**Benchtop automatic shaft runout tester**

**Who and why**
- A sorting contractor sends teams to customers' plants to check turned and ground shafts one by one.
- Dial-gauge checks are slow and depend on the operator. Units are carried between sites, set up by different people and leaned on.

**Parts to test**
- Plain round shafts and pins, 4 to 20 mm across, 50 to 130 mm long, up to 0.25 kg, with no centre holes.
- Several preset points over at least 80 mm of length.

**Performance**
- Runout readings good to 0.003 mm.
- A 20 mm part turns at least once a second; five points in 30 s, without loading.
- Carries gauges up to 0.2 kg.
- Shows the reading and a clear pass or fail.
- Changeover with hand tools only.

**Size and supply**
- Within 400 x 400 mm and 450 mm high, with cables and all movement; at most 12 kg.
- 24 V DC through a 5.5 x 2.1 mm plug, 66 W. No mains inside.
- USB-C for data.

**Hard use**
- 300 N on top of the housing.
- 150 N on the clamping control, on the part's seat and on any drive part within reach.
- 100 N against a hand-set part stop.
- Dry indoor benches, oily parts, no coolant.
- One stop control cuts all powered motion while the display stays on.
- Cables of moving units unplug from outside.

**Business**
- 100 a year.
- Middle price: cost matters, but after trust in the reading.

## Design

**What the longest part asks of its seat**

The part must turn on its own surface, because it has no centre holes. A chuck would add its own runout to a reading that must be good to 0.003 mm. A fixed vee would rub and mark ground surfaces. Two driven rollers with a third pressed on top avoid both.

The part is held at one end, so the rest is free for the gauge. The worst case is 130 mm and 0.25 kg. Its rear end lies 28.5 mm behind the rollers' front ends, so its centre hangs 36.5 mm out and its tip 101.5 mm. With a 1 N gauge at the tip, the tipping moment is 2.45 × 36.5 + 1 × 101.5 = 191 N mm. The top roller presses 12 mm behind the rollers' ends and so needs 16 N.

**Rollers that do not spoil the reading**

The rollers are 23 mm across and 23.2 mm apart, so a 4 mm pin cannot fall through. Each is one piece with its spindle, in 100Cr6. Its three lands are induction hardened, then ground with the journals between centres. A separate roller would add the error of its fit.

Each spindle runs in two 688 bearings of class P4, 39 mm apart, with a 20 N wave washer taking out the play. The aluminium head block is bored right through for each spindle in one set-up. It stands on two ground C45 plates, and dowels keep its place when the head is lifted off.

**Turning both rollers in step**

A NEMA 17 motor drives a countershaft through 24 and 48 teeth. Two short 30-to-30 belts drive the spindles. The equal ratio keeps the rollers in phase, so they can be timed for their runouts to cancel on a master pin.

The motor's 0.3 N m becomes 0.6 N m at the rollers. Slip is the real limit. With 22.6 N on a 20 mm part and friction of 0.1, about 3 N is available at its surface, against roughly 0.1 N of drag from the gauge tip. At 65 rpm the rollers turn that part at 65 × 23/20 = 75 rpm.

The countershaft's stub has a shank 1 mm off centre. Turning it tensions both short belts.

Left open, the belts would be quick to change but a pinch point. A fixed cover of 3 mm steel therefore encloses all three belts and their pulleys, with an inner wall that closes the space between head block and motor bracket. With the stop rod reaching under the cover's rim, no gap is over 6 mm. Set more than 9.5 mm forward of its place for the longest part, the rod leaves a gap of about 8 mm there, which is still to be closed by a tongue on the rim. Three M4 screws hold the cover to the deck, and it stands free of the head, so a push on it does not go into the roller block. It comes off before a belt is changed or tensioned.

**A clamp for 4 to 20 mm**

A hand lever carries the top roller, a 624 bearing 34 mm from the pivot. A 16.5 N/mm spring sits 9.5 mm behind the pivot and gives 44 N when shut, or 44 × 9.5/34 = 12 N at the roller. That is too little for the heaviest part.

The lever's upright therefore slides 27 mm under a thumb screw. Set 8 mm below first contact, it adds about 2.2 mm of compression and gives 22.6 N, or 271 N mm against 191. Light pins get less, but a 4 mm one needs only 0.13 × 36.5 + 1 × 101.5 = 106 N mm, and 12 N at the roller already gives 144.

A 3 mm stop rod sets the rear end of the part, with a paddle for thick parts. A second, swinging stop can be turned up 9 mm in front of the rollers.

**Moving the gauge, not the part**

A row of fixed gauges would need resetting for every new part. Sliding the roller head would move about 2.3 kg by estimate. A bridge over the part would put a leg on the loading side. I choose a column behind the part with a forward arm, on three powered slides.

All three slides share one section: a 30 mm aluminium channel, an MGN9 rail and a NEMA 11 motor whose shaft is the ball screw. Travel is 100 mm along the part, 100 mm up and down, and 54 mm across. The column reuses the long slide, so its stroke exceeds the need.

- **Thrust:** 0.015 N m on a 1 mm lead at 90% gives 2π × 0.015 × 0.9/0.001 = 85 N. Lifting about 0.65 kg, with a 0.2 kg gauge, needs 6.4 N.
- **Holding without power:** 6.4 N needs 1.0 mN m, against an estimated detent of 4. A 5 mm lead would need 5.1 and could sink, so the 1 mm lead saves a brake.
- **Collision:** the drivers are set to trip at 40 N. With the arm fully forward the gauge is 157 mm ahead of the column, giving 6.3 N m on a guide block good for about 7.4 about one axis. A hit along the part also tips the X block by about 40 × 0.118 = 4.7 N m. The two together exceed its rating, and do so over the rollers too, so a collision along the part is a weak spot. The trip must come down below 7.4/(0.157 + 0.118) = 27 N, and that lower force is to be tested.

The slides stand still during a reading. Steady bending of arm and column under the gauge's 1 N therefore drops out; only change over the turn counts.

**A housing that is also the base**

A separate control box would be one more thing to carry. Folded 1.5 mm steel holds the electronics, with the screen on a front leaning 20 degrees. A 10 mm aluminium deck rests on four pillars directly above the feet, so loads on top go mostly straight down to the feet and hardly bend the sheet. The mains adapter stays outside.

The stop button's normally closed contact feeds a relay coil. The relay cuts all four motor drivers and leaves the logic and screen on.

**Making a hundred a year**

Moulds and castings would not pay at this volume. Sheets are laser cut and folded, the belt cover is welded from cut sheet, plates and blocks are milled, and round parts are turned. Grinding is kept mainly for the roller surfaces, the head plates and the spacer faces. Motors, rails, bearings, belts, probe, screen and switches are bought.

**Cables that follow 100 mm of travel**

The slide harnesses and probe lead end in round plugs on the rear panel. Below the deck's rear edge they hang in a service loop of 28 mm radius, which pays out the travel. A clip fixes its lower end, and ties on the moving motors keep pull off their plugs.

**Order of assembly and service**

1. Press in the nuts and studs; fit screen, controls, electrical plate, pillars and rear panel.
2. Screw the sub-base to the deck and fit the deck.
3. Build the slides from the deck upwards. Each carriage is slotted to drop over its screw before the nut is threaded in.
4. Fit the roller head, then time and tension the belts.
5. Close the side covers and screw down the belt cover, which hides one of their screws. Then plug in and clip the cables. Run them through full travel, test the stop and check against the master pin.

**Check against the brief**

- **Part range:** met. The upright reaches every diameter, and the worst part is held with 271 N mm against 191.
- **Measured length:** met on the longest part. The gauge travels from 13 to 113 mm beyond the rollers' ends and that part reaches 101.5, which leaves 88 mm to measure against 80. Shorter parts offer less, and nearer points need the gauge holder moved to the link's other face.
- **0.003 mm:** to be tested. The lands support only 18.5 mm of length, so an error between their ends grows about 5.5 times at 101.5 mm out. This comes from giving access to short parts, and stays open: the error between the lands must be held to 0.003/5.5 = 0.0005 mm, or the seat made longer. Cancellation of roller runout is set on one master diameter. A 4 mm steel pin also bends about 0.13 mm under 1 N at its tip, so a change of 2% in the gauge's force over a turn would cost nearly 0.003 mm. If the gauge varies that much, it needs a weaker spring.
- **Turning speed:** met, 1.25 turns a second at 20 mm against one.
- **Five points in 30 s:** moves and turns add up to about 21 s before acceleration; to be tested.
- **0.2 kg gauge:** met for thrust; holding without power rests on the estimated detent and is to be tested.
- **Display, pass or fail:** met by the screen and two lamps.
- **Changeover:** met with a thumb screw, hex keys and a spanner for the link's nut.
- **Size:** met, about 350 x 332 x 408 mm against 400 x 400 x 450. At the end of travel the probe lead swings some 40 mm past the right side.
- **Mass:** about 10.5 kg by estimate, with 0.56 kg for the belt cover; to be weighed.
- **Supply:** 24 V, plug and USB-C met, with no mains inside. Four motors at once could draw 60 W and the rest about 6 W, so 66 W would have no margin, and the motor rail could peak at 3 A, or 72 W. With the rest that would be 78 W, a miss. The controller therefore turns the rollers only while the slides stand at a low holding current, and switches off the roller motor's 24 W while they move. That leaves 72 − 24 + 6 = 54 W, which meets the 66 W by this sum; to be measured.
- **300 N on top:** met. As a beam over 260 mm the deck sees about 6 MPa against 240.
- **150 N on the lever:** met for strength, about 160 MPa in the thumb hollow against 240. The upright may slip down to the end of its slot and lose its setting. The thumb screw's grip is still to be worked out, and the clamped faces need serrations if it is under 150 N.
- **150 N on the seat:** met for strength. The spindle sees about 99 MPa against some 370 for soft 100Cr6. The front bearing takes 275 N against a static rating of about 570, and its accuracy afterwards is to be tested.
- **150 N on drive parts:** met for the belt drive by its cover, which keeps it out of reach except through the 8 mm gap still to be closed, but missed at the slides. Without it the stub would bear the load at the large pulley, with 218 MPa against 750, but the motor pulley would put it on the motor's own shaft and bearings. Pushed at its top, 104 mm up, the cover sees about 110 MPa in its feet. Its inner wall, pushed 50 mm below the roof that carries it, sees 150 × 50/(38.5 × 3²/6) = 130 MPa, against 140. The slides stay open: 150 N sideways on the column's top motor, about 180 mm above the X guide block, gives 150 × 0.18 = 27 N m on a block good for about 7.4. A stronger guide or a guard is still to be designed.
- **100 N on a part stop:** met for strength at the swing stop, about 320 MPa against 750. The stop rod is held along its length only by the grip of one M3 screw, and its paddle by a press fit; both are to be tested.
- **Environment:** to be tested. The guide blocks have wipers, but the screws have no covers and the bare steel rollers need an oily wipe.
- **Stop and plugs:** met. The relay cuts all four drivers but not the screen, and the slides, rollers and probe unplug at the rear panel.
- **Price:** not costed; parts and work are to be priced for 100 a year before release.

design.py (build123d, millimetres) builds the pieces and their assembly, and ends with product, the parts list, where each made piece names the folder of its shop programs. Its other words: bodies: what moves as one, the first standing still; joins: how the copies of a body hold; joints: a tree, each at 0 in the pose drawn; flexible: thin and springy; stops: copies that meet at the end of a range; couples: gears, screws, belts and cables; springs: their two ends; cables: drawn only; order: each copy with the way it comes from, and how far; show: about six seconds of the product at work; beside: lies by the product; prop: only held or worked on; yearly: how many are made in a year; spec: the ratings, loads, sizes and flows of such a product; turn: leaves its place by turning; drives: what moves each axis; tools: tool points with their payload; tolerances: datums, sizes and fits that matter, by piece. Part 1 of 3:

FILE: design.py
"""Benchtop automatic shaft runout tester.

x runs from the screen to the rear, y to the operator's left, z up. The slides keep the machine's
own names: X along the workpiece, Y across it, Z upright.
"""
from contextlib import contextmanager
from functools import cache
from math import acos, cos, pi, radians, sin, sqrt, tan

from build123d import *


X, Y, Z = Vector(1, 0, 0), Vector(0, 1, 0), Vector(0, 0, 1)
CUT = Mode.SUBTRACT
SIDES = (-1, 1)


def corners(a, b, x=0, y=0):
    """The four corners of a rectangle a by b about (x, y)."""
    return [(x + i * a / 2, y + j * b / 2) for i in SIDES for j in SIDES]


# ---- Fasteners, by thread diameter
PITCH = {1.6: 0.35, 2: 0.4, 2.5: 0.45, 3: 0.5, 4: 0.7, 5: 0.8, 6: 1, 10: 1}  # M10x1 is the ball nuts' fine thread
CLEAR = {2: 2.4, 2.5: 2.9, 3: 3.4, 4: 4.5, 5: 5.5, 6: 6.6}
HEAD = {2: 3.8, 2.5: 4.5, 3: 5.5, 4: 7, 5: 8.5, 6: 10}
COUNTERBORE = {2: 4.2, 2.5: 5, 3: 6, 4: 8, 5: 10, 6: 11}
KEY = {2: 1.5, 2.5: 2, 3: 2.5, 4: 3, 5: 4, 6: 5}
COUNTERSINK, CLINCH_HOLE, STANDOFF_H = 6.72, 4.2, 8
LEAD_IN = 0.3
SHEET_CLEAR = 3.8  # for M3 between folded sheets
NEMA17_THREAD, NEMA11_THREAD, GUIDE_THREAD = 4.5, 4, 3  # depths of the tapped holes in the motors and the MGN9C block
# Of each bearing one ring is pressed and the other slides, so that it keeps its radial clearance
SEAT_FIT, JOURNAL_FIT, SLIDE_FIT = 0.01, 0.005, 0.005  # interference of a seat, N7, and of a journal, k5; play of a sliding journal, g5
PUSH_FIT = 0.002  # interference of a spindle's rear journal, which centres its inner ring
PIN_FIT, PIN_PLAY = 0.01, 0.03  # an m6 pin's hole is reamed under size where it is pressed, and over size in the piece that slips onto it
SPINDLE_BEARING, HUB_BEARING, SMALL_BEARING = (8, 16, 5), (5, 11, 5), (4, 9, 4)  # 688, 685, 684 as bore, outside, width
TOP_BEARING = (4, 13, 5)  # 624, whose outer ring is the top roller

# ---- Cabinet; heights from its underside
WIDTH, DEPTH, CABINET_H, FOOT_H, DECK_T = 300, 210, 130, 28, 10
TOP = FOOT_H + CABINET_H + DECK_T
SHEET_T, BEND_R, FLANGE, LIP, RELIEF = 1.5, 1.5, 16, 13, 1.5
BEND_OUT = SHEET_T + BEND_R
RELIEF_DEPTH = BEND_OUT + 0.8
LEAN, KNEE_H, BROW_X = 20, 25, -2
KNEE_X = BROW_X - (CABINET_H - KNEE_H) * tan(radians(LEAN))
BODY_LINE = [(LIP, CABINET_H), (BROW_X, CABINET_H), (KNEE_X, KNEE_H), (KNEE_X, 0), (DEPTH - SHEET_T, 0), (DEPTH - SHEET_T, FLANGE)]
REAR_LINE = [(DEPTH, 0), (DEPTH, CABINET_H), (DEPTH - LIP, CABINET_H)]
# The outer faces: x across the cabinet, y along the face, z outward
PANEL = Plane((KNEE_X, 0, KNEE_H), -Y, (-cos(radians(LEAN)), 0, sin(radians(LEAN))))
FLOOR = Plane((0, 0, 0), Y, -Z)
REAR = Plane((DEPTH, 0, 0), Y, X)
PANEL_FLANGE, FLOOR_FLANGE, REAR_FLANGE, COVER_FLANGE = (7, 98), (-12, 180), (18, 114), (LIP + 1, DEPTH - LIP - 1)
PANEL_NUTS = [(p.X, p.Z) for p in (PANEL.from_local_coords((0, s, -6.5)) for s in (15, 85))]
FLOOR_NUTS = [(2.5 + 80 * i, 8.5) for i in range(3)]
REAR_NUTS = [(DEPTH - 8.5, z) for z in (26, 106)]
LIP_NUTS = [(y, 8.5) for y in (-110, 0, 110)]  # rear panel to body
DECK_EDGE = 6
DECK_FRONT, DECK_REAR = ([(x, y) for y in (-130, 0, 130)] for x in (DECK_EDGE, DEPTH - DECK_EDGE))
DECK_SIDES = corners(100, WIDTH - 2 * DECK_EDGE, DEPTH / 2)
PILLARS, PILLAR_D, PILLAR_H, PILLAR_THREAD = corners(150, 260, DEPTH / 2), 14, CABINET_H - SHEET_T, 15  # pillars
WINDOW, WINDOW_AT, SCREEN_AT = (156, 86), (-22, 58.5), (-22, 56)
SCREEN_SIZE, SCREEN_HOLES, SCREEN_T = (165, 100), corners(177, 80), 6.3
GASKET_T, SCREEN_GAP = 1, 0.7  # foam, free and squeezed
SCREEN_STUDS = [(SCREEN_AT[0] + x, SCREEN_AT[1] + y) for x, y in SCREEN_HOLES]
ROCKER_AT, ROCKER_CUT = (-125.5, 49.5), (13, 19.2)  # KCD1 cut-out
OK_AT, NG_AT, START_AT, STOP_AT, CONTROL_HOLE = (91, 62), (121, 62), (91, 20), (121, 20), 16.2  # IEC 60947-5-1 D16
CONTROLS = [OK_AT, NG_AT, START_AT, STOP_AT]
FILM_T, LEGEND, LEGEND_RISE, LABEL, LABEL_AT = 0.25, (26, 13), 20.5, (70, 110), (124, -84)
# Rear panel
BIG_SOCKETS = {"X": (8, 36), "Y": (-20, 36), "Z": (-48, 36)}
SMALL_SOCKETS = {"roller": (62, 70), "probe": (-74, 36)}
SOCKETS, SOCKET_BACK, SOCKET_MOUTH, PLUG_END = {**BIG_SOCKETS, **SMALL_SOCKETS}, -12, 7, 33
JACK_AT, FUSE_AT, USB_AT, EARTH_AT = (108, 34), (108, 104), (-102, 36), (42, 36)
SOCKET_PINS = {"X": 4, "Y": 4, "Z": 4, "roller": 4, "probe": 6}  # no plug of a motor goes into the probe's socket, nor the other way
HARNESS_D, LEAD_D, SENSOR_LEAD_D, WIRE_D = 6, 3.2, 2, 1.2
DRIP_LOOPS = {"X": (22, 45), "Y": (22, 45), "Z": (29, -15), "roller": (22, 0), "probe": (13, -5)}  # radius, and lean toward the clip
SERVICE_R = 28  # the four cables of the slides hang in a service loop, which pays out the X travel
CLIP_AT, CLIP_D, CLIP_W, CLIP_T, CLIP_TAB = (-95, 62), 12.7, 10, 1, 13  # hangs from its screw, and squeezes the loop's lower end
CLIP_SCREW = (CLIP_AT[0], CLIP_AT[1] + CLIP_TAB)
VENTS, VENT = [(-40 + 10 * i, 104) for i in range(11)], (24, 4)

# ---- Electrics, on their plate
TRAY, TRAY_T, TRAY_X, TRAY_HOLES = (170, 230), 2, 105, corners(154, 214)
BOARD, BOARD_T, BOARD_X, BOARD_HOLES = (130, 80), 1.6, -35, corners(122, 72) + [(0, -36), (0, 36)]
BOARD_PLUGS = {"supply": (-59, 16), "relay": (-46, 33), "roller": (-27.5, 34), "X": (-11, 34), "Y": (13.5, 34), "Z": (30, 34),
               "probe": (47, 34), "usb": (59, 14), "screen": (-14, -34), "start": (14, -34), "ok": (26, -34), "ng": (37, -34), "stop": (49, -34)}
# Each boxed unit: middle, body, distance of its two screws along y
UNITS = {"driver": ((52, 62), (55, 74, 21), 82), "relay": ((16, 12), (14, 28, 34), 38), "filter": ((-58, 88), (38, 26, 22), 35),
         "terminals": ((-14, 88), (22, 28, 16), 37), "counter": ((-25, -90), (60, 26, 20), 35)}

# ---- Roller head; the block's origin is its front right bottom corner
BASE_AT, BASE_W, BASE_T, SUB_BASE_L, HEAD_PLATE_L = Vector(16, 43.5, 0), 75, 10, 80, 60
BLOCK_AT = Vector(19, 70, 2 * BASE_T)
BLOCK_L, BLOCK_W, BLOCK_H, BLOCK_FOOT, BLOCK_UNDERCUT, BLOCK_BEVEL = 73, 44, 78, 56, 14, (6, 7.5)
BLOCK_SCREWS, BLOCK_DOWELS = [(8, 22), (48, 22)], [(28, 8), (28, 36)]
BASE_BOLT, BASE_SUNK = (10.5, 13.5), (41, 13.5)
BASE_SCREWS = corners(40, 32, 31, 48.5)  # from under the deck
ROLLER_D, ROLLER_PITCH, ROLLER_Z, FRONT_X = 23, 23.2, 68, 11
VALLEY_X = FRONT_X + ROLLER_PITCH / 2
SPINDLES = [(FRONT_X, ROLLER_Z), (FRONT_X + ROLLER_PITCH, ROLLER_Z)]
# Along a spindle, from the block's right face
ROLLER_END, LAND_W, LAND_PITCH, NECK_D, SLINGER_D, SLINGER, SHOULDER_D = -30, 3.5, 7.5, 18, 21, (-1.6, -0.4), 10.4
JOURNALS, RELIEF_D = ((0, 6), (38, 43.8)), 7.7
JOURNAL_BANDS = ([-0.004, 0.002], [-0.002, 0.002])  # about the sizes as drawn: neither inner ring has play
PULLEY_SEAT_D, SPINDLE_END, SPINDLE_THREAD, SPINDLE_FLAT, FLAT_FROM = 6, 53.2, 8.5, 2.5, 47  # the pulley's D-bore sits on the flat
PULLEY_L, PULLEY_RECESS, CENTRES, NECK_R = 12, (12.5, 2.5), (3, 3.8), 0.5
SPACER_L, INNER_SPACER = BLOCK_W - 2 * SPINDLE_BEARING[2], (8.1, 10.5)
# The front outer ring bears on a snap ring; a wave washer on a second one pushes the rear outer ring out with 20 N
SNAP_RING, RING_GROOVE, WAVE_WASHER = (13.3, 16.5, 1.2), 1.3, (12.5, 15.8, 0.8)  # ring and groove of size SB 16
SNAP_RINGS = (SPINDLE_BEARING[2], BLOCK_W - SPINDLE_BEARING[2] - WAVE_WASHER[2] - SNAP_RING[2])
RING_GROOVES = (SNAP_RINGS[0] + SNAP_RING[2] - RING_GROOVE, SNAP_RINGS[1])
VEE = 7
COUNTER, POST = (15.5, 29.25), (24.5, 29.3)  # the countershaft lies 39 and 43 from the spindles, for belts of 138 and 146
SHANK_D, SHANK_L, SET_INSET = 8, 12, 5.5
STUB_THROW = 1  # the stub's shank is eccentric: turned by its end screw it tensions the two short belts, and its set screw locks it
STUB_SHANK = (COUNTER[0] + STUB_THROW, COUNTER[1])
HUB_D, HUB_L, HUB_FLANGE, HUB_BORE, STUB_COLLAR, STUB_THREAD = 13.96, 25, (22, 1), 9.5, (6.6, 1), 9
HUB_SPACER, END_WASHER = (5.1, 7, HUB_L - 2 * HUB_BEARING[2]), (3.2, 7, 2.5)
BELT_PITCH, BELT_T, MOTOR_TEETH, LARGE_TEETH, SPINDLE_TEETH = 2, 0.65, 24, 48, 30  # 2GT
NARROW_L, WIDE_L, NARROW_FLANGE, NARROW_BELT, WIDE_BELT, BELT_GAP = 11.5, 12.5, 0.5, 5, 10, 0.3
CROSS_PINS, CROSS_PIN_D, CROSS_HOLE, CROSS_PIN_FROM = (6.5, NARROW_L + WIDE_L / 2), 1.5, 1.6, 4.2
POST_D, POST_L, POST_THREAD = 10, 39, 10
SWING_T, SWING_W, SWING_TAIL, SWING_TAPER, SWING_L, SWING_SLOT, SWING_SINK, SWING_ANGLE = 4, 13, 12, 40, 55, 13, 2, 30
BAR_ENDS, BAR_W, BAR_T, BAR_SCREW, BAR_KEY, ROD_Z, ROD_D = (-7.5, 48.5), 10, 5, 29, (6.4, 5.5), -2.3, 3
ROD_FROM, ROD_L = -23.5, 56  # from the bar's middle
# A paddle on the rod's end meets the end face of a thick shaft; it passes between the lands and under the top axle
PADDLE_T, PADDLE_R, PADDLE_H, PADDLE_FLANK, PADDLE_NOTCH, PADDLE_FIT = 1.5, 2.2, 5.6, 30, (2.8, 6.1), 0.02
# Upright and lever, about the lever's pivot
PIVOT, PIVOT_D, BUSH_D = Vector(56.6, -6.5, 89.5), 6, 8
FORK_Z, FORK_HALF, FORK_GAP, FORK_R, LEVER_T = (-26, 6), 9.5, 9.1, 2.8, 9
CHEEK_Y, CHEEK_Z, CHEEK_R, UPRIGHT_TRAVEL = 6.3, -5.2, 1.7, (-5, 22)
KNOB, GUIDE_W, GUIDE_DEPTH, STEM_W, STEM_T, STEM_END, STEM_R = (65, 23.5), 12, 3, 11.9, 10, -94, 4.5
STEM_X = KNOB[0] - PIVOT.X
FORK_X = (-7.5, STEM_X + STEM_W / 2)
STEM_SLOT = (KNOB[1] - PIVOT.Z - UPRIGHT_TRAVEL[1] + 0.25, KNOB[1] - PIVOT.Z - UPRIGHT_TRAVEL[0] - 0.25)
LEVER_SWING, LEVER_REST, LEVER_SEAT, REST_L = 30, -6, -2.5, 3
LEVER_HELD = 1.1  # at the upright's lowest the top roller rests on a 3 mm part, or on the support rollers, and holds the lever this far off its stop
FORK_FLOOR = (LEVER_SEAT - FORK_X[1] * sin(radians(LEVER_SWING))) / cos(radians(LEVER_SWING))
SPRING_X, SPRING_ENDS, SPRING_D, SPRING_WIRE, SPRING_POCKET = 9.5, (-25, 1), 7.4, 1.4, 7.8
# The lever bears on the spring through a ball, and its pocket is long enough to swing clear of the coils
SPRING_BORE, SPRING_BALL, SPRING_SWEEP = SPRING_D - 2 * SPRING_WIRE, 6, 4
BALL_RISE = sqrt(SPRING_BALL ** 2 - SPRING_BORE ** 2) / 2
POCKET_ROOF = SPRING_ENDS[1] + 2 * BALL_RISE
AXLE, AXLE_D, AXLE_L, AXLE_THREAD, NOSE_LEAN = (VALLEY_X - PIVOT.X, -3.3), 5, 32, 7, 15
AXLE_OUT, AXLE_COLLAR, AXLE_SHOULDER = 9, (8, 3), (6, 0.5)  # the roller's inner face from the lever's middle; diameters and lengths behind it
MOTOR_AT, NEMA17, NEMA17_L, NEMA17_HOLES, PILOT_D = Vector(127.6, 116, 32), 42, 48, corners(31, 31), 22  # NEMA 17 face, where the 262 belt is taut
BRACKET_W, BRACKET_H, BRACKET_L, BRACKET_T, BRACKET_BEVEL, BRACKET_PILOT = 50, 53, 53, 3, 4, 22.3
BRACKET_SLOTS, BRACKET_SLOT, BRACKET_SCREWS = [(-15, -28), (15, -28)], (34, 4.5), corners(30, 20, 0, -24)
MOTOR_TAKE_UP = 3  # each way along the belt, in the slots of the motor's screws and pilot
# The belt cover stands on the deck, free of the head: x of its front, step and rear, heights of its two roofs, y of its rim and face
GUARD_T, GUARD_X, GUARD_Z, GUARD_Y, GUARD_BEVEL = 3, (12.5, 70, 144.5), (63, 104), (115, 149.5), 10
GUARD_WALL, GUARD_WALL_END, GUARD_LINTEL = 119.5, 105.5, 52  # the inner wall reaches the deck beside the motor's screws, and runs on above them
GUARD_FEET = [((1, 15.5), (115, 125.5)), ((1, 15.5), (135, 149.5)), ((141.5, 155), (126, 140))]
GUARD_SCREWS = [(8, 120), (8, 142), (149, 133)]

# ---- Slides: u (x) along the screw from the motor's face, v (y) across, w (z) up from the base's back
SLIDE_W, WALL_H, CHANNEL_W, CHANNEL_FLOOR, RAIL_SEAT, RAIL_GROOVE, BACK_RELIEF = 30, 13, 21, 6.5, 5.2, 9.1, (14, 0.3)
LONG, SHORT, SCREW_W, SCREW_D, SCREW_LEAD = 134, 88, 21.3, 6, 1
MOTOR_PLATE_T, MOTOR_PLATE_H, END_T, END_H, BUMPER_T = 4, 36, 5, 28, 1
END_SCREWS, BUMPER_AT = [(-11, 3.8), (11, 3.8)], (12.4, 20.5)  # bumpers
# Dowels put the end plates on the rail's line, and each load square on its carriage
DOWEL_D, DOWEL_OUT, DOWEL_PRESSED, DOWEL_SLID = 2.5, 2.8, 4.5, 3.2
END_DOWELS, TABLE_DOWELS = [(-5.5, 3), (5.5, 3)], [(0, -11.5), (0, 11.5)]
FAR_FLOAT, FAR_LIP_D = 0.3, 7.5  # the far bearing floats in its bore, short of the lip behind it
RAIL_W, RAIL_H, RAIL_PITCH, GUIDE_H, GUIDE_BLOCK, GUIDE_HOLES = 9, 6.5, 20, 10, (29, 20), corners(10, 15)  # MGN9C
RAIL_L = {LONG: 130, SHORT: 84}
MOUNT_U = {LONG: (25, 123), SHORT: (23, 43, 79)}
SLIDE_DOWELS = (41, 101)
SENSOR_AT, SENSOR_D, SENSOR_L = Vector(13.5, -SLIDE_W / 2, 9.5), 4, 8  # sees the guide block's steel side at home
CARRIAGE_L, CARRIAGE_TOP, CARRIAGE_SKIRT, CARRIAGE_GAP, TABLE_PITCH, CARRIAGE_SINK = 32, 29, 13.5, 20.1, 20, 4.3
CARRIAGE_SEAT, TABLE_HOLES = RAIL_SEAT + GUIDE_H, corners(TABLE_PITCH, TABLE_PITCH)
CROSSING_U = MOUNT_U[SHORT][0] + TABLE_PITCH / 2  # where the Y slide crosses the column
NUT_D, NUT_BODY, NUT_THREAD, NUT_L = 12, 8, 10, 17  # 0601 nut with a threaded nose M10x1, screwed against its shoulder
NUT_SET_U, SCREW_SLOT = 13, 6.4  # the set screw only keeps the nut from unscrewing; the slot lets the carriage drop over the screw
NEMA11, NEMA11_L, NEMA11_HOLES, DRIVER_GAP = 28, 30, corners(23, 23), 5  # NEMA 11 face
DRIVER_Z = -NEMA11_L - DRIVER_GAP - BOARD_T
# About a slide motor: the harness loops over the driver from its plug, and is tied to the opposite side of the stack
LOOP_AT, LOOP_R, WRAP_FROM, WRAP_CUFF, TIED_AT, MOTOR_TIES = Vector(3, 0, -41), 20, 25, (7, 6), (-17, -7), (-17.5, -12.5)
TIE_W, TIE_T = 3, 1
STAGE_X, X_MOTOR_Y, CARRIAGE_U = 175, 17, {"X": 23, "Z": 24, "Y": 22}
# The column stands on two rows of screws in each joint
ADAPTER_T, FOOT_SCREWS, WALL_SCREWS, WALL_SINK = 3, corners(16, 8, 0, 20.5), [(-12.4, 10.5), (12.4, 10.5)], 2.2
# Arm and probe: x toward the front, y up
ARM_T, ARM_W, ARM_NECK, ARM_PIVOT, ARM_L, ARM_BEVEL, ARM_SINK = 8, 14, 24, 88, 98, 4, 4.5
LINK_T, LINK_W, LINK_L, LINK_ANGLE = 5, 12, 28, 30
HOLDER, HOLDER_BEVEL, PROBE_SCREWS = (28, 14), 3, [(-10.5, 0), (10.5, 0)]
PROBE_T, PROBE_OFFSET, PROBE_TIP, PROBE_STROKE = 11.5, 2.5, -25.5, 10
CASE_SCREWS, CASE_SINK = [(4.5, 13.5), (4.5, 28)], 1.3  # in each side of the probe
PIN_D, PIN_L, PIN_AT, CASE_AT, CASE_L = 6, 100, Vector(17, 39.5, 3), Vector(54, 42, 6), 106
CASE_LABEL_FROM, CASE_LABEL_L = 24, 38


# ================================================================ Features that many pieces share

def at(point, z=Z, x=None):
    return Plane(origin=point, x_dir=x, z_dir=z).location


def lift(points, z):
    return [(x, y, z) for x, y in points]


def slab(x0, x1, y0, y1, z0, z1, mode=Mode.ADD):
    with Locations(((x0 + x1) / 2, (y0 + y1) / 2, (z0 + z1) / 2)):
        Box(abs(x1 - x0), abs(y1 - y0), abs(z1 - z0), mode=mode)


def bosses(points, way, d, length, mode=Mode.ADD):
    with Locations(*[at(p, way) for p in points]):
        Cylinder(d / 2, length, align=(Align.CENTER, Align.CENTER, Align.MIN), mode=mode)


def holes(points, way, d, depth, lead=0):
    bosses(points, way, d, depth, CUT)
    if lead:
        with Locations(*[at(p, way) for p in points]):
            Cone(d / 2 + lead, d / 2, lead, align=(Align.CENTER, Align.CENTER, Align.MIN), mode=CUT)


def seat_size(bearing):
    return bearing[1] - SEAT_FIT, bearing[2]


def blind_threads(points, way, d, depth):
    holes(points, way, d, depth)
    holes(points, way, d - PITCH[d], depth + 2 * PITCH[d])


def counterbores(points, way, d, depth, sink):
    holes(points, way, CLEAR[d], depth)
    holes(points, way, COUNTERBORE[d], sink)


def outline(points, plane=Plane.XY):
    with BuildSketch(plane) as sketch:
        with BuildLine():
            Polyline(*points, close=True)
        make_face()
    return sketch.sketch


def bevelled(a, b, bevel, plane=Plane.XY):
    with BuildSketch(plane) as sketch:
        Rectangle(a, b)
        chamfer(sketch.vertices(), bevel)
    return sketch.sketch


def revolved(points, mode=Mode.ADD):
    """Turns a profile of (diameter, z) about z."""
    revolve(outline([(d / 2, z) for d, z in points], Plane.XZ), Axis.Z, mode=mode)


def folded(line, plane, t=SHEET_T, r=BEND_R):
    """The section of a bent sheet whose outside follows line, turning left."""
    with BuildSketch(plane) as sketch:
        with BuildLine():
            FilletPolyline(*line, radius=r + t)
            offset(amount=t, side=Side.LEFT)
        make_face()
    return sketch.sketch


def side_flanges(face, span):
    """Folds both side edges of a cabinet face inward, with a relief at each end."""
    a, b = span
    for s in SIDES:
        with Locations(face):
            slab(s * (WIDTH / 2 - BEND_OUT), s * WIDTH, a, b, -2 * SHEET_T, 1, CUT)
            for y in (a - RELIEF, b):
                slab(s * (WIDTH / 2 - RELIEF_DEPTH), s * WIDTH, y, y + RELIEF, -2 * SHEET_T, 1, CUT)
        section = Plane(face.from_local_coords((s * WIDTH / 2, (a + b) / 2, 0)), face.x_dir * s, face.y_dir * s)
        extrude(folded([(-2 * BEND_OUT, 0), (0, 0), (0, FLANGE)], section), (b - a) / 2, both=True)


@cache
def make_sleeve(bore, d, length, edge=0):
    with BuildPart() as sleeve:
        revolved([(bore, 0), (d, 0), (d, length), (bore, length)])
        if edge:
            chamfer(sleeve.edges().filter_by(GeomType.CIRCLE).group_by(SortBy.RADIUS)[-1], edge)
    return sleeve.part


# ================================================================ Cabinet

@cache
def make_cabinet_body():
    with BuildPart() as body:
        extrude(folded(BODY_LINE, Plane.XZ), WIDTH / 2, both=True)
        side_flanges(PANEL, PANEL_FLANGE)
        side_flanges(FLOOR, FLOOR_FLANGE)
        with BuildSketch(PANEL):
            with Locations(WINDOW_AT):
                Rectangle(*WINDOW)
            with Locations(ROCKER_AT):
                Rectangle(*ROCKER_CUT)
            with Locations(*CONTROLS):
                Circle(CONTROL_HOLE / 2)
            with Locations(*SCREEN_STUDS):
                Circle(3 / 2)
        extrude(amount=-SHEET_T, mode=CUT)
        holes([(x, -WIDTH / 2, z) for x, z in PANEL_NUTS + FLOOR_NUTS], Y, CLINCH_HOLE, WIDTH)
        holes(lift(DECK_FRONT, CABINET_H), -Z, CLINCH_HOLE, SHEET_T)
        holes([(DEPTH - SHEET_T, y, z) for y, z in LIP_NUTS], -X, CLINCH_HOLE, SHEET_T)
        holes([(TRAY_X + x, y, 0) for x, y in TRAY_HOLES], Z, CLINCH_HOLE, SHEET_T)
        holes(lift(PILLARS, 0), Z, CLEAR[6], SHEET_T)
    return body.part


REAR_HOLES = {16.2: list(BIG_SOCKETS.values()), 12.2: [*SMALL_SOCKETS.values(), FUSE_AT, USB_AT], 8.2: [JACK_AT], 4: [EARTH_AT],
              SHEET_CLEAR: LIP_NUTS, CLINCH_HOLE: [CLIP_SCREW]}


@cache
def make_rear_panel():
    with BuildPart() as panel:
        extrude(folded(REAR_LINE, Plane.XZ), WIDTH / 2, both=True)
        side_flanges(REAR, REAR_FLANGE)
        with BuildSketch(REAR):
            for d, points in REAR_HOLES.items():
                with Locations(*points):
                    Circle(d / 2)
            with Locations(*VENTS):
                SlotOverall(*VENT, rotation=90)
        extrude(amount=-SHEET_T, mode=CUT)
        holes([(x, -WIDTH / 2, z) for x, z in REAR_NUTS], Y, CLINCH_HOLE, WIDTH)
        holes(lift(DECK_REAR, CABINET_H), -Z, CLINCH_HOLE, SHEET_T)
    return panel.part


def cover_points(flange_to):
    """A side cover's outline in x and z, with the reliefs beside its top flange."""
    (a, b), root = COVER_FLANGE, CABINET_H - RELIEF_DEPTH
    return [*BODY_LINE[1:4], (DEPTH, 0), (DEPTH, CABINET_H), (b + RELIEF, CABINET_H), (b + RELIEF, root), (b, root), (b, flange_to),
            (a, flange_to), (a, root), (a - RELIEF, root), (a - RELIEF, CABINET_H)]


@cache
def make_side_cover(side):
    """The left cover (side 1), or its mirror image; the outer face lies at y = 0."""
    a, b = COVER_FLANGE
    with BuildPart() as cover:
        extrude(outline(cover_points(CABINET_H - BEND_OUT), Plane.XZ), SHEET_T, dir=-Y)
        fillet(cover.edges().filter_by(Axis.Y).group_by(Axis.Z)[0], BEND_OUT)
        extrude(folded([(0, CABINET_H - 2 * BEND_OUT), (0, CABINET_H), (-LIP, CABINET_H)], Plane.YZ.offset(a)), b - a, dir=X)
        holes([(x, 0, z) for x, z in PANEL_NUTS + FLOOR_NUTS + REAR_NUTS], -Y, SHEET_CLEAR, SHEET_T)
        holes([(x, -DECK_EDGE - SHEET_T, CABINET_H) for x, y in DECK_SIDES if y > 0], -Z, CLINCH_HOLE, SHEET_T)
        if side < 0:
            mirror(about=Plane.XZ, mode=Mode.REPLACE)
    return cover.part


@cache
def make_pillar():
    with BuildPart() as pillar:
        bosses([(0, 0, 0)], Z, PILLAR_D, PILLAR_H)
        chamfer(pillar.edges().filter_by(GeomType.CIRCLE), 0.5)
        blind_threads([(0, 0, 0)], Z, 6, PILLAR_THREAD)
        blind_threads([(0, 0, PILLAR_H)], -Z, 6, PILLAR_THREAD)
    return pillar.part


def shifted(points, by):
    return [(x + by.X, y + by.Y) for x, y in points]


DECK_SLIDE_SCREWS = [(STAGE_X + s * TABLE_PITCH / 2, X_MOTOR_Y - u) for u in MOUNT_U[LONG] for s in SIDES]
DECK_SLIDE_DOWELS = [(STAGE_X, X_MOTOR_Y - u) for u in SLIDE_DOWELS]
DECK_HEAD_DOWELS = shifted(BLOCK_DOWELS, BLOCK_AT)


@cache
def make_deck():
    with BuildPart() as deck:
        slab(0, DEPTH, -WIDTH / 2, WIDTH / 2, -DECK_T, 0)
        counterbores(lift(PILLARS, 0), -Z, 6, DECK_T, 6.5)
        counterbores(lift(DECK_FRONT + DECK_REAR + DECK_SIDES, 0), -Z, 3, DECK_T, 3.5)
        holes(lift(shifted(BASE_SCREWS, BASE_AT), 0), -Z, CLEAR[5], DECK_T)
        holes(lift(shifted(BRACKET_SCREWS, MOTOR_AT) + GUARD_SCREWS, 0), -Z, 4, DECK_T)
        holes(lift(DECK_SLIDE_SCREWS, 0), -Z, 3, DECK_T)
        holes(lift(DECK_HEAD_DOWELS, 0), -Z, 4 + PIN_PLAY, DECK_T, LEAD_IN)
        holes(lift(DECK_SLIDE_DOWELS, 0), -Z, 3 - PIN_FIT, DECK_T, LEAD_IN)
    return deck.part


TRAY_NUTS = [(x, y + s * pitch / 2) for (x, y), _, pitch in UNITS.values() for s in SIDES]
TRAY_STANDOFFS = [(BOARD_X + y, -x) for x, y in BOARD_HOLES]


@cache
def make_electrical_plate():
    with BuildPart() as plate:
        with BuildSketch():
            RectangleRounded(*TRAY, 3)
        extrude(amount=TRAY_T)
        holes(lift(TRAY_HOLES, 0), Z, CLEAR[3], TRAY_T)
        holes(lift(TRAY_STANDOFFS + TRAY_NUTS, 0), Z, CLINCH_HOLE, TRAY_T)
    return plate.part


@cache
def make_controller_board():
    with BuildPart() as board:
        with BuildSketch():
            Rectangle(*BOARD)
        extrude(amount=BOARD_T)
        holes(lift(BOARD_HOLES, 0), Z, 3.2, BOARD_T)
    return board.part


@cache
def make_screen_gasket():
    with BuildPart() as gasket:
        with BuildSketch():
            Rectangle(*SCREEN_SIZE)
            with Locations((0, WINDOW_AT[1] - SCREEN_AT[1])):
                Rectangle(WINDOW[0] + 1, WINDOW[1] + 1, mode=CUT)
        extrude(amount=GASKET_T)
    return gasket.part


@cache
def make_film(size):
    with BuildPart() as film:
        with BuildSketch():
            RectangleRounded(*size, 0.5)
        extrude(amount=FILM_T)
    return film.part


# ================================================================ Roller head

PLATE_DOWELS = shifted(BLOCK_DOWELS, BLOCK_AT - BASE_AT)


@cache
def make_sub_base():
    with BuildPart() as base:
        slab(0, SUB_BASE_L, 0, BASE_W, 0, BASE_T)
        holes(lift([*BASE_SCREWS, BASE_BOLT, BASE_SUNK], BASE_T), -Z, 5, BASE_T)
        holes(lift(PLATE_DOWELS, BASE_T), -Z, 4 - PIN_FIT, BASE_T, LEAD_IN)
    return base.part


@cache
def make_head_plate():
    with BuildPart() as plate:
        slab(0, HEAD_PLATE_L, 0, BASE_W, 0, BASE_T)
        holes(lift([BASE_BOLT], BASE_T), -Z, CLEAR[5], BASE_T)
        counterbores(lift([BASE_SUNK], BASE_T), -Z, 5, BASE_T, 5.5)
        counterbores(lift(shifted(BLOCK_SCREWS, BLOCK_AT - BASE_AT), 0), Z, 5, BASE_T, 5.5)
        holes(lift(PLATE_DOWELS, 0), Z, 4 + PIN_PLAY, BASE_T, LEAD_IN)
    return plate.part


SHANK_SETS = [(STUB_SHANK, BLOCK_W - SET_INSET), (POST, SET_INSET)]


@cache
def make_head_block():
    with BuildPart() as block:
        extrude(outline([(0, 0), (BLOCK_FOOT, 0), (BLOCK_FOOT, BLOCK_UNDERCUT), (BLOCK_L, BLOCK_UNDERCUT), (BLOCK_L, BLOCK_H),
                         (VALLEY_X + VEE, BLOCK_H), (VALLEY_X, BLOCK_H - VEE), (VALLEY_X - VEE, BLOCK_H),
                         (BLOCK_BEVEL[0], BLOCK_H), (0, BLOCK_H - BLOCK_BEVEL[1])], Plane.XZ), BLOCK_W, dir=Y)
        slab(KNOB[0] - GUIDE_W / 2, KNOB[0] + GUIDE_W / 2, 0, GUIDE_DEPTH, 0, BLOCK_H, CUT)
        holes([(x, 0, z) for x, z in SPINDLES], Y, SPINDLE_BEARING[1], BLOCK_W, LEAD_IN)  # H6
        holes([(x, BLOCK_W, z) for x, z in SPINDLES], -Y, SPINDLE_BEARING[1], 1, LEAD_IN)
        holes([(x, y, z) for x, z in SPINDLES for y in RING_GROOVES], Y, SNAP_RING[1], RING_GROOVE)
        holes([(POST[0], 0, POST[1])], Y, SHANK_D, SHANK_L + 1, LEAD_IN)
        holes([(STUB_SHANK[0], BLOCK_W, STUB_SHANK[1])], -Y, SHANK_D, SHANK_L + 1, LEAD_IN)
        for (x, z), y in SHANK_SETS:
            holes([(0, y, z)], X, 4, x)
            holes([(0, y, z)], X, CLEAR[4], x - SHANK_D / 2 - 10)
        blind_threads([(KNOB[0], GUIDE_DEPTH, KNOB[1])], Y, 5, 12)
        blind_threads([(VALLEY_X + BAR_SCREW, BLOCK_W / 2, BLOCK_H)], -Z, 4, 9)
        blind_threads(lift(BLOCK_SCREWS, 0), Z, 5, 13)
        holes(lift(BLOCK_DOWELS, 0), Z, 4 + PIN_PLAY, 7, LEAD_IN)
    return block.part


LANDS = [(ROLLER_END + i * LAND_PITCH, ROLLER_END + i * LAND_PITCH + LAND_W) for i in range(3)]


JOURNAL_D = (SPINDLE_BEARING[0] + JOURNAL_FIT, SPINDLE_BEARING[0] + PUSH_FIT)  # the front bearing is pushed across the rear one's journal


@cache
def make_support_roller():
    (front, rear), ((_, a), (b, c)) = JOURNAL_D, JOURNALS
    with BuildPart() as roller:
        revolved([(0, ROLLER_END), (NECK_D, ROLLER_END), (NECK_D, SLINGER[0]), (SLINGER_D, SLINGER[0]), (SLINGER_D, SLINGER[1]),
                  (SHOULDER_D, SLINGER[1]), (SHOULDER_D, 0), (front, 0), (front, a), (RELIEF_D, a), (RELIEF_D, b), (rear, b),
                  (rear, c - LEAD_IN), (rear - 2 * LEAD_IN, c), (PULLEY_SEAT_D, c), (PULLEY_SEAT_D, SPINDLE_END - LEAD_IN),
                  (PULLEY_SEAT_D - 2 * LEAD_IN, SPINDLE_END), (0, SPINDLE_END)])
        bosses([(0, 0, z) for z, _ in LANDS], Z, ROLLER_D, LAND_W)
        fillet([e for e in roller.edges().filter_by(GeomType.CIRCLE) if abs(2 * e.radius - NECK_D) < 0.01], NECK_R)
        for d, z, way in zip(CENTRES, (ROLLER_END, SPINDLE_END), (1, -1)):  # centre holes for grinding
            revolved([(0, z), (d, z), (0, z + way * d / 2 / tan(radians(30)))], CUT)
        blind_threads([(0, 0, SPINDLE_END)], -Z, 3, SPINDLE_THREAD)
        slab(SPINDLE_FLAT, 4, -3, 3, FLAT_FROM, SPINDLE_END, CUT)
    return roller.part


def make_inner_spacer():
    return make_sleeve(*INNER_SPACER, SPACER_L, 0.2)


def make_hub_spacer():
    return make_sleeve(*HUB_SPACER, 0.2)


SHANK, AXLE_SHANK = SHANK_D - 0.03, AXLE_D - 0.03
# Stub and axle end short of their last inner ring, so that the end screw clamps the rings and not the balls
STUB_END, AXLE_END = STUB_COLLAR[1] + HUB_L - 0.2, TOP_BEARING[2] - 0.2
STUB_PROFILE = [(STUB_COLLAR[0], 0), STUB_COLLAR, (HUB_BEARING[0] - SLIDE_FIT, STUB_COLLAR[1]), (HUB_BEARING[0] - SLIDE_FIT, STUB_END - LEAD_IN),
                (HUB_BEARING[0] - 2 * LEAD_IN, STUB_END)]
POST_PROFILE = [(SHANK - 1, -SHANK_L), (SHANK, 0.5 - SHANK_L), (SHANK, 0), (POST_D, 0), (POST_D, POST_L - LEAD_IN), (POST_D - 2 * LEAD_IN, POST_L)]
AXLE_PROFILE = [(AXLE_D - 1, -AXLE_L), (AXLE_SHANK, 0.5 - AXLE_L), (AXLE_SHANK, -AXLE_COLLAR[1]), (AXLE_COLLAR[0], -AXLE_COLLAR[1]),
                (AXLE_COLLAR[0], -AXLE_SHOULDER[1]), (AXLE_SHOULDER[0], -AXLE_SHOULDER[1]), (AXLE_SHOULDER[0], 0), (TOP_BEARING[0] + JOURNAL_FIT, 0),
                (TOP_BEARING[0] + JOURNAL_FIT, AXLE_END - 0.2), (TOP_BEARING[0] - 0.4, AXLE_END)]


def tapped_shaft(profile, thread, depth):
    with BuildPart() as shaft:
        revolved([(0, profile[0][1]), *profile, (0, profile[-1][1])])
        blind_threads([(0, 0, profile[-1][1])], -Z, thread, depth)
    return shaft.part


def make_counter_stub():
    with BuildPart() as stub:
        bosses([(0, STUB_THROW, 0)], -Z, SHANK, SHANK_L)
        chamfer(stub.edges().group_by(Axis.Z)[0], 0.5)
        add(tapped_shaft(STUB_PROFILE, 3, STUB_THREAD))
    return stub.part


def make_stop_post():
    return tapped_shaft(POST_PROFILE, 4, POST_THREAD)


def make_top_axle():
    return tapped_shaft(AXLE_PROFILE, 2.5, AXLE_THREAD)


@cache
def make_counter_hub():
    with BuildPart() as hub:
        revolved([(HUB_BORE, 0), (HUB_D - 2 * LEAD_IN, 0), (HUB_D, LEAD_IN), (HUB_D, HUB_L - HUB_FLANGE[1]),
                  (HUB_FLANGE[0], HUB_L - HUB_FLANGE[1]), (HUB_FLANGE[0], HUB_L), (HUB_BORE, HUB_L)])
        holes([(0, 0, 0)], Z, *seat_size(HUB_BEARING), LEAD_IN)
        holes([(0, 0, HUB_L)], -Z, *seat_size(HUB_BEARING), LEAD_IN)
        holes([(0, 0, z) for z in CROSS_PINS], X, CROSS_HOLE, HUB_D / 2)
    return hub.part


def upright_outline():
    (front, back), (shoulder, top) = FORK_X, FORK_Z
    with BuildSketch(Plane.XZ) as side:
        Polygon((front, shoulder), (back - STEM_W, shoulder), (back - STEM_W, STEM_END), (back, STEM_END), (back, top), (front, top), align=None)
        fillet(side.vertices().sort_by_distance((back - STEM_W, shoulder, 0))[0], STEM_R)
    return side.sketch


@cache
def make_upright():
    (front, back), (shoulder, top) = FORK_X, FORK_Z
    with BuildPart() as upright:
        extrude(upright_outline(), FORK_HALF, both=True)
        slab(front, back, -FORK_HALF, FORK_HALF - STEM_T, STEM_END, shoulder, CUT)
        with BuildSketch(Plane.XZ.offset(-FORK_HALF)):  # room for the block, which leaves the tongue
            with Locations((back - STEM_W, CHEEK_Z)):
                RectangleRounded(20, 40, CHEEK_R, align=Align.MAX)
        extrude(amount=FORK_HALF - CHEEK_Y, mode=CUT)
        slab(front, back, -FORK_GAP / 2, FORK_GAP / 2, LEVER_REST, top, CUT)
        with BuildSketch(Plane.XY.offset(FORK_FLOOR)):
            with Locations((front + REST_L, 0)):
                RectangleRounded(30, FORK_GAP, FORK_R, align=(Align.MIN, Align.CENTER))
        extrude(amount=-FORK_FLOOR, mode=CUT)
        with BuildSketch(Plane.XZ):
            with Locations((STEM_X, sum(STEM_SLOT) / 2)):
                SlotCenterToCenter(STEM_SLOT[1] - STEM_SLOT[0], CLEAR[5], rotation=90)
        extrude(amount=FORK_HALF, both=True, mode=CUT)
        holes([(0, -FORK_HALF, 0)], Y, PIVOT_D - PIN_FIT, 2 * FORK_HALF, LEAD_IN)
        holes([(SPRING_X, 0, FORK_FLOOR)], -Z, SPRING_POCKET, FORK_FLOOR - SPRING_ENDS[0])
    return upright.part


NOSE_WAY = Vector(-sin(radians(NOSE_LEAN)), 0, cos(radians(NOSE_LEAN)))


@cache
def make_lever():
    with BuildPart() as lever:
        with BuildSketch(Plane.XZ) as side:
            with BuildLine():
                Polyline((-39.5, 2), (-39, -6.5), (-37.5, -7.8), (-29.5, -7.8), (-25, -4), (-13, -4), (-10, LEVER_REST), (2, LEVER_REST),
                         (5.5, LEVER_SEAT), (19, LEVER_SEAT))
                ThreePointArc((19, LEVER_SEAT), (33, 9.5), (47, 12.8))
                Polyline((47, 12.8), (57, 12.4), (60, 15.8))
                ThreePointArc((60, 15.8), (48, 15.5), (37.5, 19.5))  # the thumb's hollow
                ThreePointArc((37.5, 19.5), (-3.5, 12), (-39.5, 2))
            make_face()
            fillet([v for v in side.vertices() if round(v.X, 1) in (-25, -13, 5.5)], 3.5)
        extrude(amount=LEVER_T / 2, both=True)
        holes([(0, -LEVER_T / 2, 0)], Y, BUSH_D, LEVER_T, LEAD_IN)
        holes([(AXLE[0], -LEVER_T / 2, AXLE[1])], Y, AXLE_D, LEVER_T, LEAD_IN)
        holes([(AXLE[0], 0, AXLE[1])], NOSE_WAY, 3, 10)
        with BuildSketch(Plane.XY.offset(POCKET_ROOF)):
            with Locations((SPRING_X + SPRING_SWEEP / 2, 0)):
                SlotCenterToCenter(SPRING_SWEEP, SPRING_POCKET)
        extrude(amount=LEVER_REST - POCKET_ROOF, mode=CUT)
        holes([(SPRING_X, 0, POCKET_ROOF)], Z, SPRING_BORE, 1.2)  # the ball's seat
    return lever.part


@cache
def make_stop_bar():
    (a, b), (half, deep) = BAR_ENDS, BAR_KEY
    with BuildPart() as bar:
        with BuildSketch(Plane.XZ) as side:
            Polygon((a, 0), (-half, 0), (deep - half, -deep), (half - deep, -deep), (half, 0), (b, 0), (b, BAR_T), (a, BAR_T), align=None)
            fillet([v for v in side.vertices() if abs(abs(v.X) - half) < 0.01], 2.3)
        extrude(amount=BAR_W / 2, both=True)
        holes([(0, BAR_W / 2, ROD_Z)], -Y, ROD_D + 0.05, BAR_W, LEAD_IN)
        holes([(0, 0, BAR_T)], -Z, 3, BAR_T - ROD_Z)
        holes([(BAR_SCREW, 0, BAR_T)], -Z, CLEAR[4], BAR_T)
    return bar.part


def paddle_outline():
    """About the rod, y up."""
    root = Vector(cos(radians(PADDLE_FLANK)), -sin(radians(PADDLE_FLANK))) * PADDLE_R
    ear = root.X + (PADDLE_H - root.Y) * tan(radians(PADDLE_FLANK))
    with BuildSketch() as face:
        with BuildLine():
            ThreePointArc((-root.X, root.Y), (0, -PADDLE_R), root)
            Polyline(root, (ear, PADDLE_H), (-ear, PADDLE_H), (-root.X, root.Y))
        make_face()
        with Locations((0, PADDLE_NOTCH[1])):
            Circle(PADDLE_NOTCH[0], mode=CUT)
        fillet(face.vertices().group_by(Axis.Y)[-1], 0.5)
    return face.sketch


@cache
def make_stop_paddle():
    with BuildPart() as paddle:
        extrude(paddle_outline(), PADDLE_T)
        holes([(0, 0, 0)], Z, ROD_D - PADDLE_FIT, PADDLE_T)
    return paddle.part


@cache
def make_swing_stop():
    half = SWING_W / 2
    with BuildPart() as stop:
        extrude(outline([(-SWING_TAIL, -half), (SWING_L, -half), (SWING_L, -1.5), (SWING_TAPER, half), (-SWING_TAIL, half)]), SWING_T)
        for width, depth in ((CLEAR[4], SWING_T), (COUNTERBORE[4], SWING_SINK)):
            with BuildSketch(Plane.XY.offset(SWING_T)):
                with Locations((SWING_SLOT / 2, 0)):
                    SlotCenterToCenter(SWING_SLOT, width)
            extrude(amount=-depth, mode=CUT)
    return stop.part


BRACKET_LINE = [(BRACKET_T - BRACKET_L, 0), (BRACKET_T, 0), (BRACKET_T, BRACKET_H)]
MOTOR_SLOTS = {BRACKET_PILOT: [(0, 0)], CLEAR[3]: NEMA17_HOLES}


@cache
def make_motor_bracket():
    """The motor's face lies at y = 0, the deck at z = 0."""
    with BuildPart() as bracket:
        extrude(folded(BRACKET_LINE, Plane.YZ, BRACKET_T, BRACKET_T), BRACKET_W / 2, both=True)
        chamfer(bracket.edges().filter_by(Axis.Y).group_by(Axis.Z)[-1] + bracket.edges().filter_by(Axis.Z).group_by(Axis.Y)[0], BRACKET_BEVEL)
        with BuildSketch(Plane((0, 0, MOTOR_AT.Z), X, -Y)):
            for width, points in MOTOR_SLOTS.items():
                with Locations(*points):
                    SlotCenterToCenter(2 * MOTOR_TAKE_UP, width)
        extrude(amount=-BRACKET_T, mode=CUT)
        with BuildSketch():
            with Locations(*BRACKET_SLOTS):
                SlotOverall(*BRACKET_SLOT, rotation=90)
        extrude(amount=BRACKET_T, mode=CUT)
    return bracket.part


def guard_outline(inset):
    """The belt cover's outline in x and z, or that of the room inside it."""
    (front, step, back), (low, high) = GUARD_X, GUARD_Z
    front, step, back, low, high = front + inset, step - inset, back - inset, low - inset, high - inset
    bevel = GUARD_BEVEL - (2 - sqrt(2)) * inset
    return [(front, 0), (back, 0), (back, low), (step, low), (step, high), (front + bevel, high), (front, high - bevel)]


@cache
def make_belt_cover():
    """In the deck's frame; open below and toward the head."""
    (rim, face), (_, step, back), roof = GUARD_Y, GUARD_X, GUARD_Z[0] - GUARD_T
    side = Plane.XZ.offset(-rim)
    with BuildPart() as cover:
        extrude(outline(guard_outline(0), side), face - rim, dir=Y)
        extrude(outline(guard_outline(GUARD_T), side), face - rim - GUARD_T, dir=Y, mode=CUT)
        slab(back - GUARD_T, back + 1, rim - 1, GUARD_WALL + GUARD_T, -1, roof, CUT)  # room for the motor bracket and its screws
        slab(step - GUARD_T, GUARD_WALL_END, GUARD_WALL, GUARD_WALL + GUARD_T, 0, roof)
        slab(GUARD_WALL_END, back, GUARD_WALL, GUARD_WALL + GUARD_T, GUARD_LINTEL, roof)
        for x, y in GUARD_FEET:
            slab(*x, *y, 0, GUARD_T)
        holes(lift(GUARD_SCREWS, GUARD_T), -Z, CLEAR[4], GUARD_T)
    return cover.part


# ================================================================ Slides and probe arm

def rail_holes(length):
    """Along the rail, from its middle."""
    count = (RAIL_L[length] - 10) // RAIL_PITCH + 1
    return [(i - (count - 1) / 2) * RAIL_PITCH for i in range(count)]


@cache
def make_slide_base(length):
    a, b = MOTOR_PLATE_T, MOTOR_PLATE_T + length
    with BuildPart() as base:
        slab(a, b, -SLIDE_W / 2, SLIDE_W / 2, 0, WALL_H)
        slab(a, b, -CHANNEL_W / 2, CHANNEL_W / 2, CHANNEL_FLOOR, WALL_H, CUT)
        slab(a, b, -RAIL_GROOVE / 2, RAIL_GROOVE / 2, RAIL_SEAT, WALL_H, CUT)
        slab(a, b, -BACK_RELIEF[0] / 2, BACK_RELIEF[0] / 2, 0, BACK_RELIEF[1], CUT)
        holes([((a + b) / 2 + u, 0, RAIL_SEAT) for u in rail_holes(length)], -Z, 3, RAIL_SEAT)
        counterbores([(u, s * TABLE_PITCH / 2, WALL_H) for u in MOUNT_U[length] for s in SIDES], -Z, 3, WALL_H, WALL_H - 3.5)
        for u, way in ((a, X), (b, -X)):
            blind_threads([(u, v, w) for v, w in END_SCREWS], way, 3, 7)
            holes([(u, v, w) for v, w in END_DOWELS], way, DOWEL_D - PIN_FIT, DOWEL_PRESSED, LEAD_IN)
        holes([SENSOR_AT], Y, SENSOR_D, SLIDE_W / 2, LEAD_IN)
        if length == LONG:
            holes([(u, 0, RAIL_SEAT) for u in SLIDE_DOWELS], -Z, 3 + PIN_PLAY, RAIL_SEAT, LEAD_IN)
            blind_threads([(b, v, w) for v, w in WALL_SCREWS], -X, 2, 6)
        else:
            holes([(CROSSING_U + v, 0, BACK_RELIEF[1]) for _, v in TABLE_DOWELS], Z, DOWEL_D + PIN_PLAY, DOWEL_SLID - BACK_RELIEF[1], LEAD_IN)
    return base.part

@cache
def make_motor_plate():
    """Across the slide (x), up from its back (y); the motor lies against z = 0. The middle hole passes over the ball nut."""
    with BuildPart() as plate:
        slab(-SLIDE_W / 2, SLIDE_W / 2, 0, MOTOR_PLATE_H, 0, MOTOR_PLATE_T)
        holes([(0, SCREW_W, 0)], Z, PILOT_D, 2.2, LEAD_IN)
        holes([(0, SCREW_W, 0)], Z, NUT_D + 0.5, MOTOR_PLATE_T)
        counterbores([(v, SCREW_W + w, MOTOR_PLATE_T) for v, w in NEMA11_HOLES], -Z, 2.5, MOTOR_PLATE_T, 2.5)
        holes(lift(END_SCREWS, 0), Z, CLEAR[3], MOTOR_PLATE_T)
        for z, way in ((0, Z), (MOTOR_PLATE_T, -Z)):
            holes(lift(END_DOWELS, z), way, DOWEL_D + PIN_PLAY, MOTOR_PLATE_T, LEAD_IN)
    return plate.part


def end_blank():
    slab(-SLIDE_W / 2, SLIDE_W / 2, 0, END_H, 0, END_T)
    holes([(0, SCREW_W, 0)], Z, FAR_LIP_D, END_T)
    holes([(0, SCREW_W, 0)], Z, SMALL_BEARING[1], SMALL_BEARING[2] + FAR_FLOAT, LEAD_IN)  # H7
    holes(lift(END_DOWELS, 0), Z, DOWEL_D + PIN_PLAY, DOWEL_SLID, LEAD_IN)
    counterbores(lift(END_SCREWS, END_T), -Z, 3, END_T, 3.2)


@cache
def make_end_plate():
    with BuildPart() as plate:
        end_blank()
    return plate.part


@cache
def make_column_foot():
    with BuildPart() as foot:
        end_blank()
        counterbores(lift(WALL_SCREWS, END_T), -Z, 2, END_T, WALL_SINK)
        counterbores(lift(FOOT_SCREWS, 0), Z, 3, END_T, 3)
        holes([(v, SCREW_W, END_T) for _, v in TABLE_DOWELS], -Z, DOWEL_D + PIN_PLAY, DOWEL_SLID, LEAD_IN)
    return foot.part


@cache
def make_column_adapter():
    with BuildPart() as adapter:
        slab(-CARRIAGE_L / 2, SCREW_W, -SLIDE_W / 2, SLIDE_W / 2, 0, ADAPTER_T)
        holes(lift(TABLE_HOLES, ADAPTER_T), -Z, CLEAR[3], ADAPTER_T, (COUNTERSINK - CLEAR[3]) / 2)
        holes([(SCREW_W - w, v, ADAPTER_T) for v, w in FOOT_SCREWS], -Z, 3, ADAPTER_T)
        holes(lift(TABLE_DOWELS, ADAPTER_T), -Z, DOWEL_D + PIN_PLAY, ADAPTER_T, LEAD_IN)
    return adapter.part


@cache
def make_carriage():
    half, core = CARRIAGE_L / 2, NUT_THREAD - PITCH[NUT_THREAD]
    with BuildPart() as carriage:
        slab(-half, half, -SLIDE_W / 2, SLIDE_W / 2, CARRIAGE_SKIRT, CARRIAGE_TOP)
        slab(-half, half, -CARRIAGE_GAP / 2, CARRIAGE_GAP / 2, CARRIAGE_SKIRT, CARRIAGE_SEAT, CUT)
        holes([(half, 0, SCREW_W)], -X, core, CARRIAGE_L)
        holes([(half, 0, SCREW_W)], -X, NUT_THREAD, NUT_L + 2 * PITCH[NUT_THREAD])
        holes([(half, 0, SCREW_W)], -X, NUT_D, NUT_BODY, LEAD_IN)
        slab(-half, half, -SCREW_SLOT / 2, SCREW_SLOT / 2, CARRIAGE_SKIRT, SCREW_W, CUT)
        counterbores(lift(GUIDE_HOLES, CARRIAGE_TOP), -Z, 3, CARRIAGE_TOP, CARRIAGE_SINK)
        blind_threads(lift(TABLE_HOLES, CARRIAGE_TOP), -Z, 3, 5.8)
        holes(lift(TABLE_DOWELS, CARRIAGE_TOP), -Z, DOWEL_D - PIN_FIT, DOWEL_PRESSED, LEAD_IN)
        holes([(NUT_SET_U, SLIDE_W / 2, SCREW_W)], -Y, 3, SLIDE_W / 2)
    return carriage.part


@cache
def make_probe_arm():
    edge = [(-CARRIAGE_L / 2, SLIDE_W / 2), (CARRIAGE_L / 2, SLIDE_W / 2), (ARM_NECK, ARM_W / 2), (ARM_L - ARM_BEVEL, ARM_W / 2), (ARM_L, ARM_W / 2 - ARM_BEVEL)]
    with BuildPart() as arm:
        with BuildSketch() as side:
            Polygon(*[(x, -y) for x, y in edge], *edge[::-1], align=None)
            fillet(side.vertices().group_by(Axis.X)[2], 6)
        extrude(amount=ARM_T)
        counterbores(lift(TABLE_HOLES, ARM_T), -Z, 3, ARM_T, ARM_SINK)
        holes(lift(TABLE_DOWELS, 0), Z, DOWEL_D + PIN_PLAY, DOWEL_SLID, LEAD_IN)
        counterbores([(ARM_PIVOT, 0, 0)], Z, 4, ARM_T, 4)
    return arm.part


@cache
def make_probe_link():
    with BuildPart() as link:
        extrude(bevelled(LINK_L + LINK_W, LINK_W, HOLDER_BEVEL, Plane((LINK_L / 2, 0, 0))), LINK_T)
        holes([(0, 0, 0), (LINK_L, 0, 0)], Z, CLEAR[4], LINK_T)
    return link.part


@cache
def make_probe_holder():
    with BuildPart() as holder:
        extrude(bevelled(*HOLDER, HOLDER_BEVEL), ARM_T)
        holes([(0, 0, 0)], Z, 4, ARM_T)
        holes(lift(PROBE_SCREWS, 0), Z, 3, ARM_T)
    return holder.part


# ================================================================ Standard parts

def hexagon(across, z):
    with BuildSketch(Plane.XY.offset(z)) as sketch:
        RegularPolygon(across / 2, 6, major_radius=False)
    return sketch.sketch


def shank(d, length):
    return [(0, -length), (0.76 * d, -length), (d, 0.12 * d - length)]


@cache
def make_cap_screw(d, length):
    with BuildPart() as screw:
        revolved([*shank(d, length), (d, 0), (HEAD[d], 0), (HEAD[d], 0.9 * d), (0.9 * HEAD[d], d), (0, d)])
        extrude(hexagon(KEY[d], d), -0.55 * d, mode=CUT)
    return screw.part


@cache
def make_pan_screw(d, length):
    head, high = {1.6: (3.2, 1.3), 2.5: (5, 2.1), 3: (5.6, 2.4)}[d]
    with BuildPart() as screw:
        revolved([*shank(d, length), (d, 0), (head, 0), (head, 0.45 * high), (0.57 * head, high), (0, high)])
        slab(-d / 2, d / 2, -0.3, 0.3, 0.4 * high, high, CUT)
        slab(-0.3, 0.3, -d / 2, d / 2, 0.4 * high, high, CUT)
    return screw.part


@cache
def make_button_screw(d, length):
    with BuildPart() as screw:
        revolved([*shank(d, length), (d, 0), (1.9 * d, 0), (1.9 * d, 0.08 * d), (1.7 * d, 0.22 * d), (0.8 * d, 0.55 * d), (0, 0.55 * d)])
        extrude(hexagon(0.625 * d, 0.55 * d), -0.35 * d, mode=CUT)
    return screw.part


@cache
def make_countersunk_screw(d, length):
    with BuildPart() as screw:
        revolved([*shank(d, length), (d, (d - COUNTERSINK) / 2), (COUNTERSINK, 0), (0, 0)])
        extrude(hexagon(2, 0), -1.3, mode=CUT)
    return screw.part


@cache
def make_set_screw(d, length):
    with BuildPart() as screw:
        revolved([*shank(d, length), (d, 0), (0, 0)])
        extrude(hexagon(d / 2, 0), -0.39 * length, mode=CUT)
    return screw.part


@cache
def make_nut(d, across, high):
    with BuildPart() as nut:
        extrude(hexagon(across, 0), high)
        holes([(0, 0, 0)], Z, d, high)
    return nut.part


@cache
def make_lock_nut():
    with BuildPart() as nut:
        extrude(hexagon(7, 0), 3.2)
        revolved([(0, 3.2), (6.6, 3.2), (5.6, 5), (0, 5)])
        holes([(0, 0, 0)], Z, 4, 5)
    return nut.part


@cache
def make_pin(d, length, edge=None):
    with BuildPart() as pin:
        bosses([(0, 0, 0)], Z, d, length)
        chamfer(pin.edges().filter_by(GeomType.CIRCLE), edge or d / 10)
    return pin.part


@cache
def make_round(*profile):
    """A bought part of one turned profile."""
    with BuildPart() as part:
        revolved(profile)
    return part.part


def make_ball(d):
    with BuildPart() as ball:
        Sphere(d / 2)
    return ball.part


def make_clinch_nut():
    return make_round((3, -0.9), (CLINCH_HOLE, -0.9), (CLINCH_HOLE, 0), (6.3, 0), (6.3, 1.5), (3, 1.5))


def make_stud(d, length):
    return make_round((0, 0), (d, 0), (d, length - 0.12 * d), (0.76 * d, length), (0, length))


def make_inner_ring(bore, d, width):
    return make_sleeve(bore, bore + 0.32 * (d - bore), width)


def make_outer_ring(bore, d, width):
    return make_sleeve(bore + 0.32 * (d - bore) + 0.1, d, width)


@cache
def make_snap_ring():
    with BuildPart() as ring:
        add(make_sleeve(*SNAP_RING))
        slab(0, SNAP_RING[1], -1.5, 1.5, 0, SNAP_RING[2], CUT)
    return ring.part
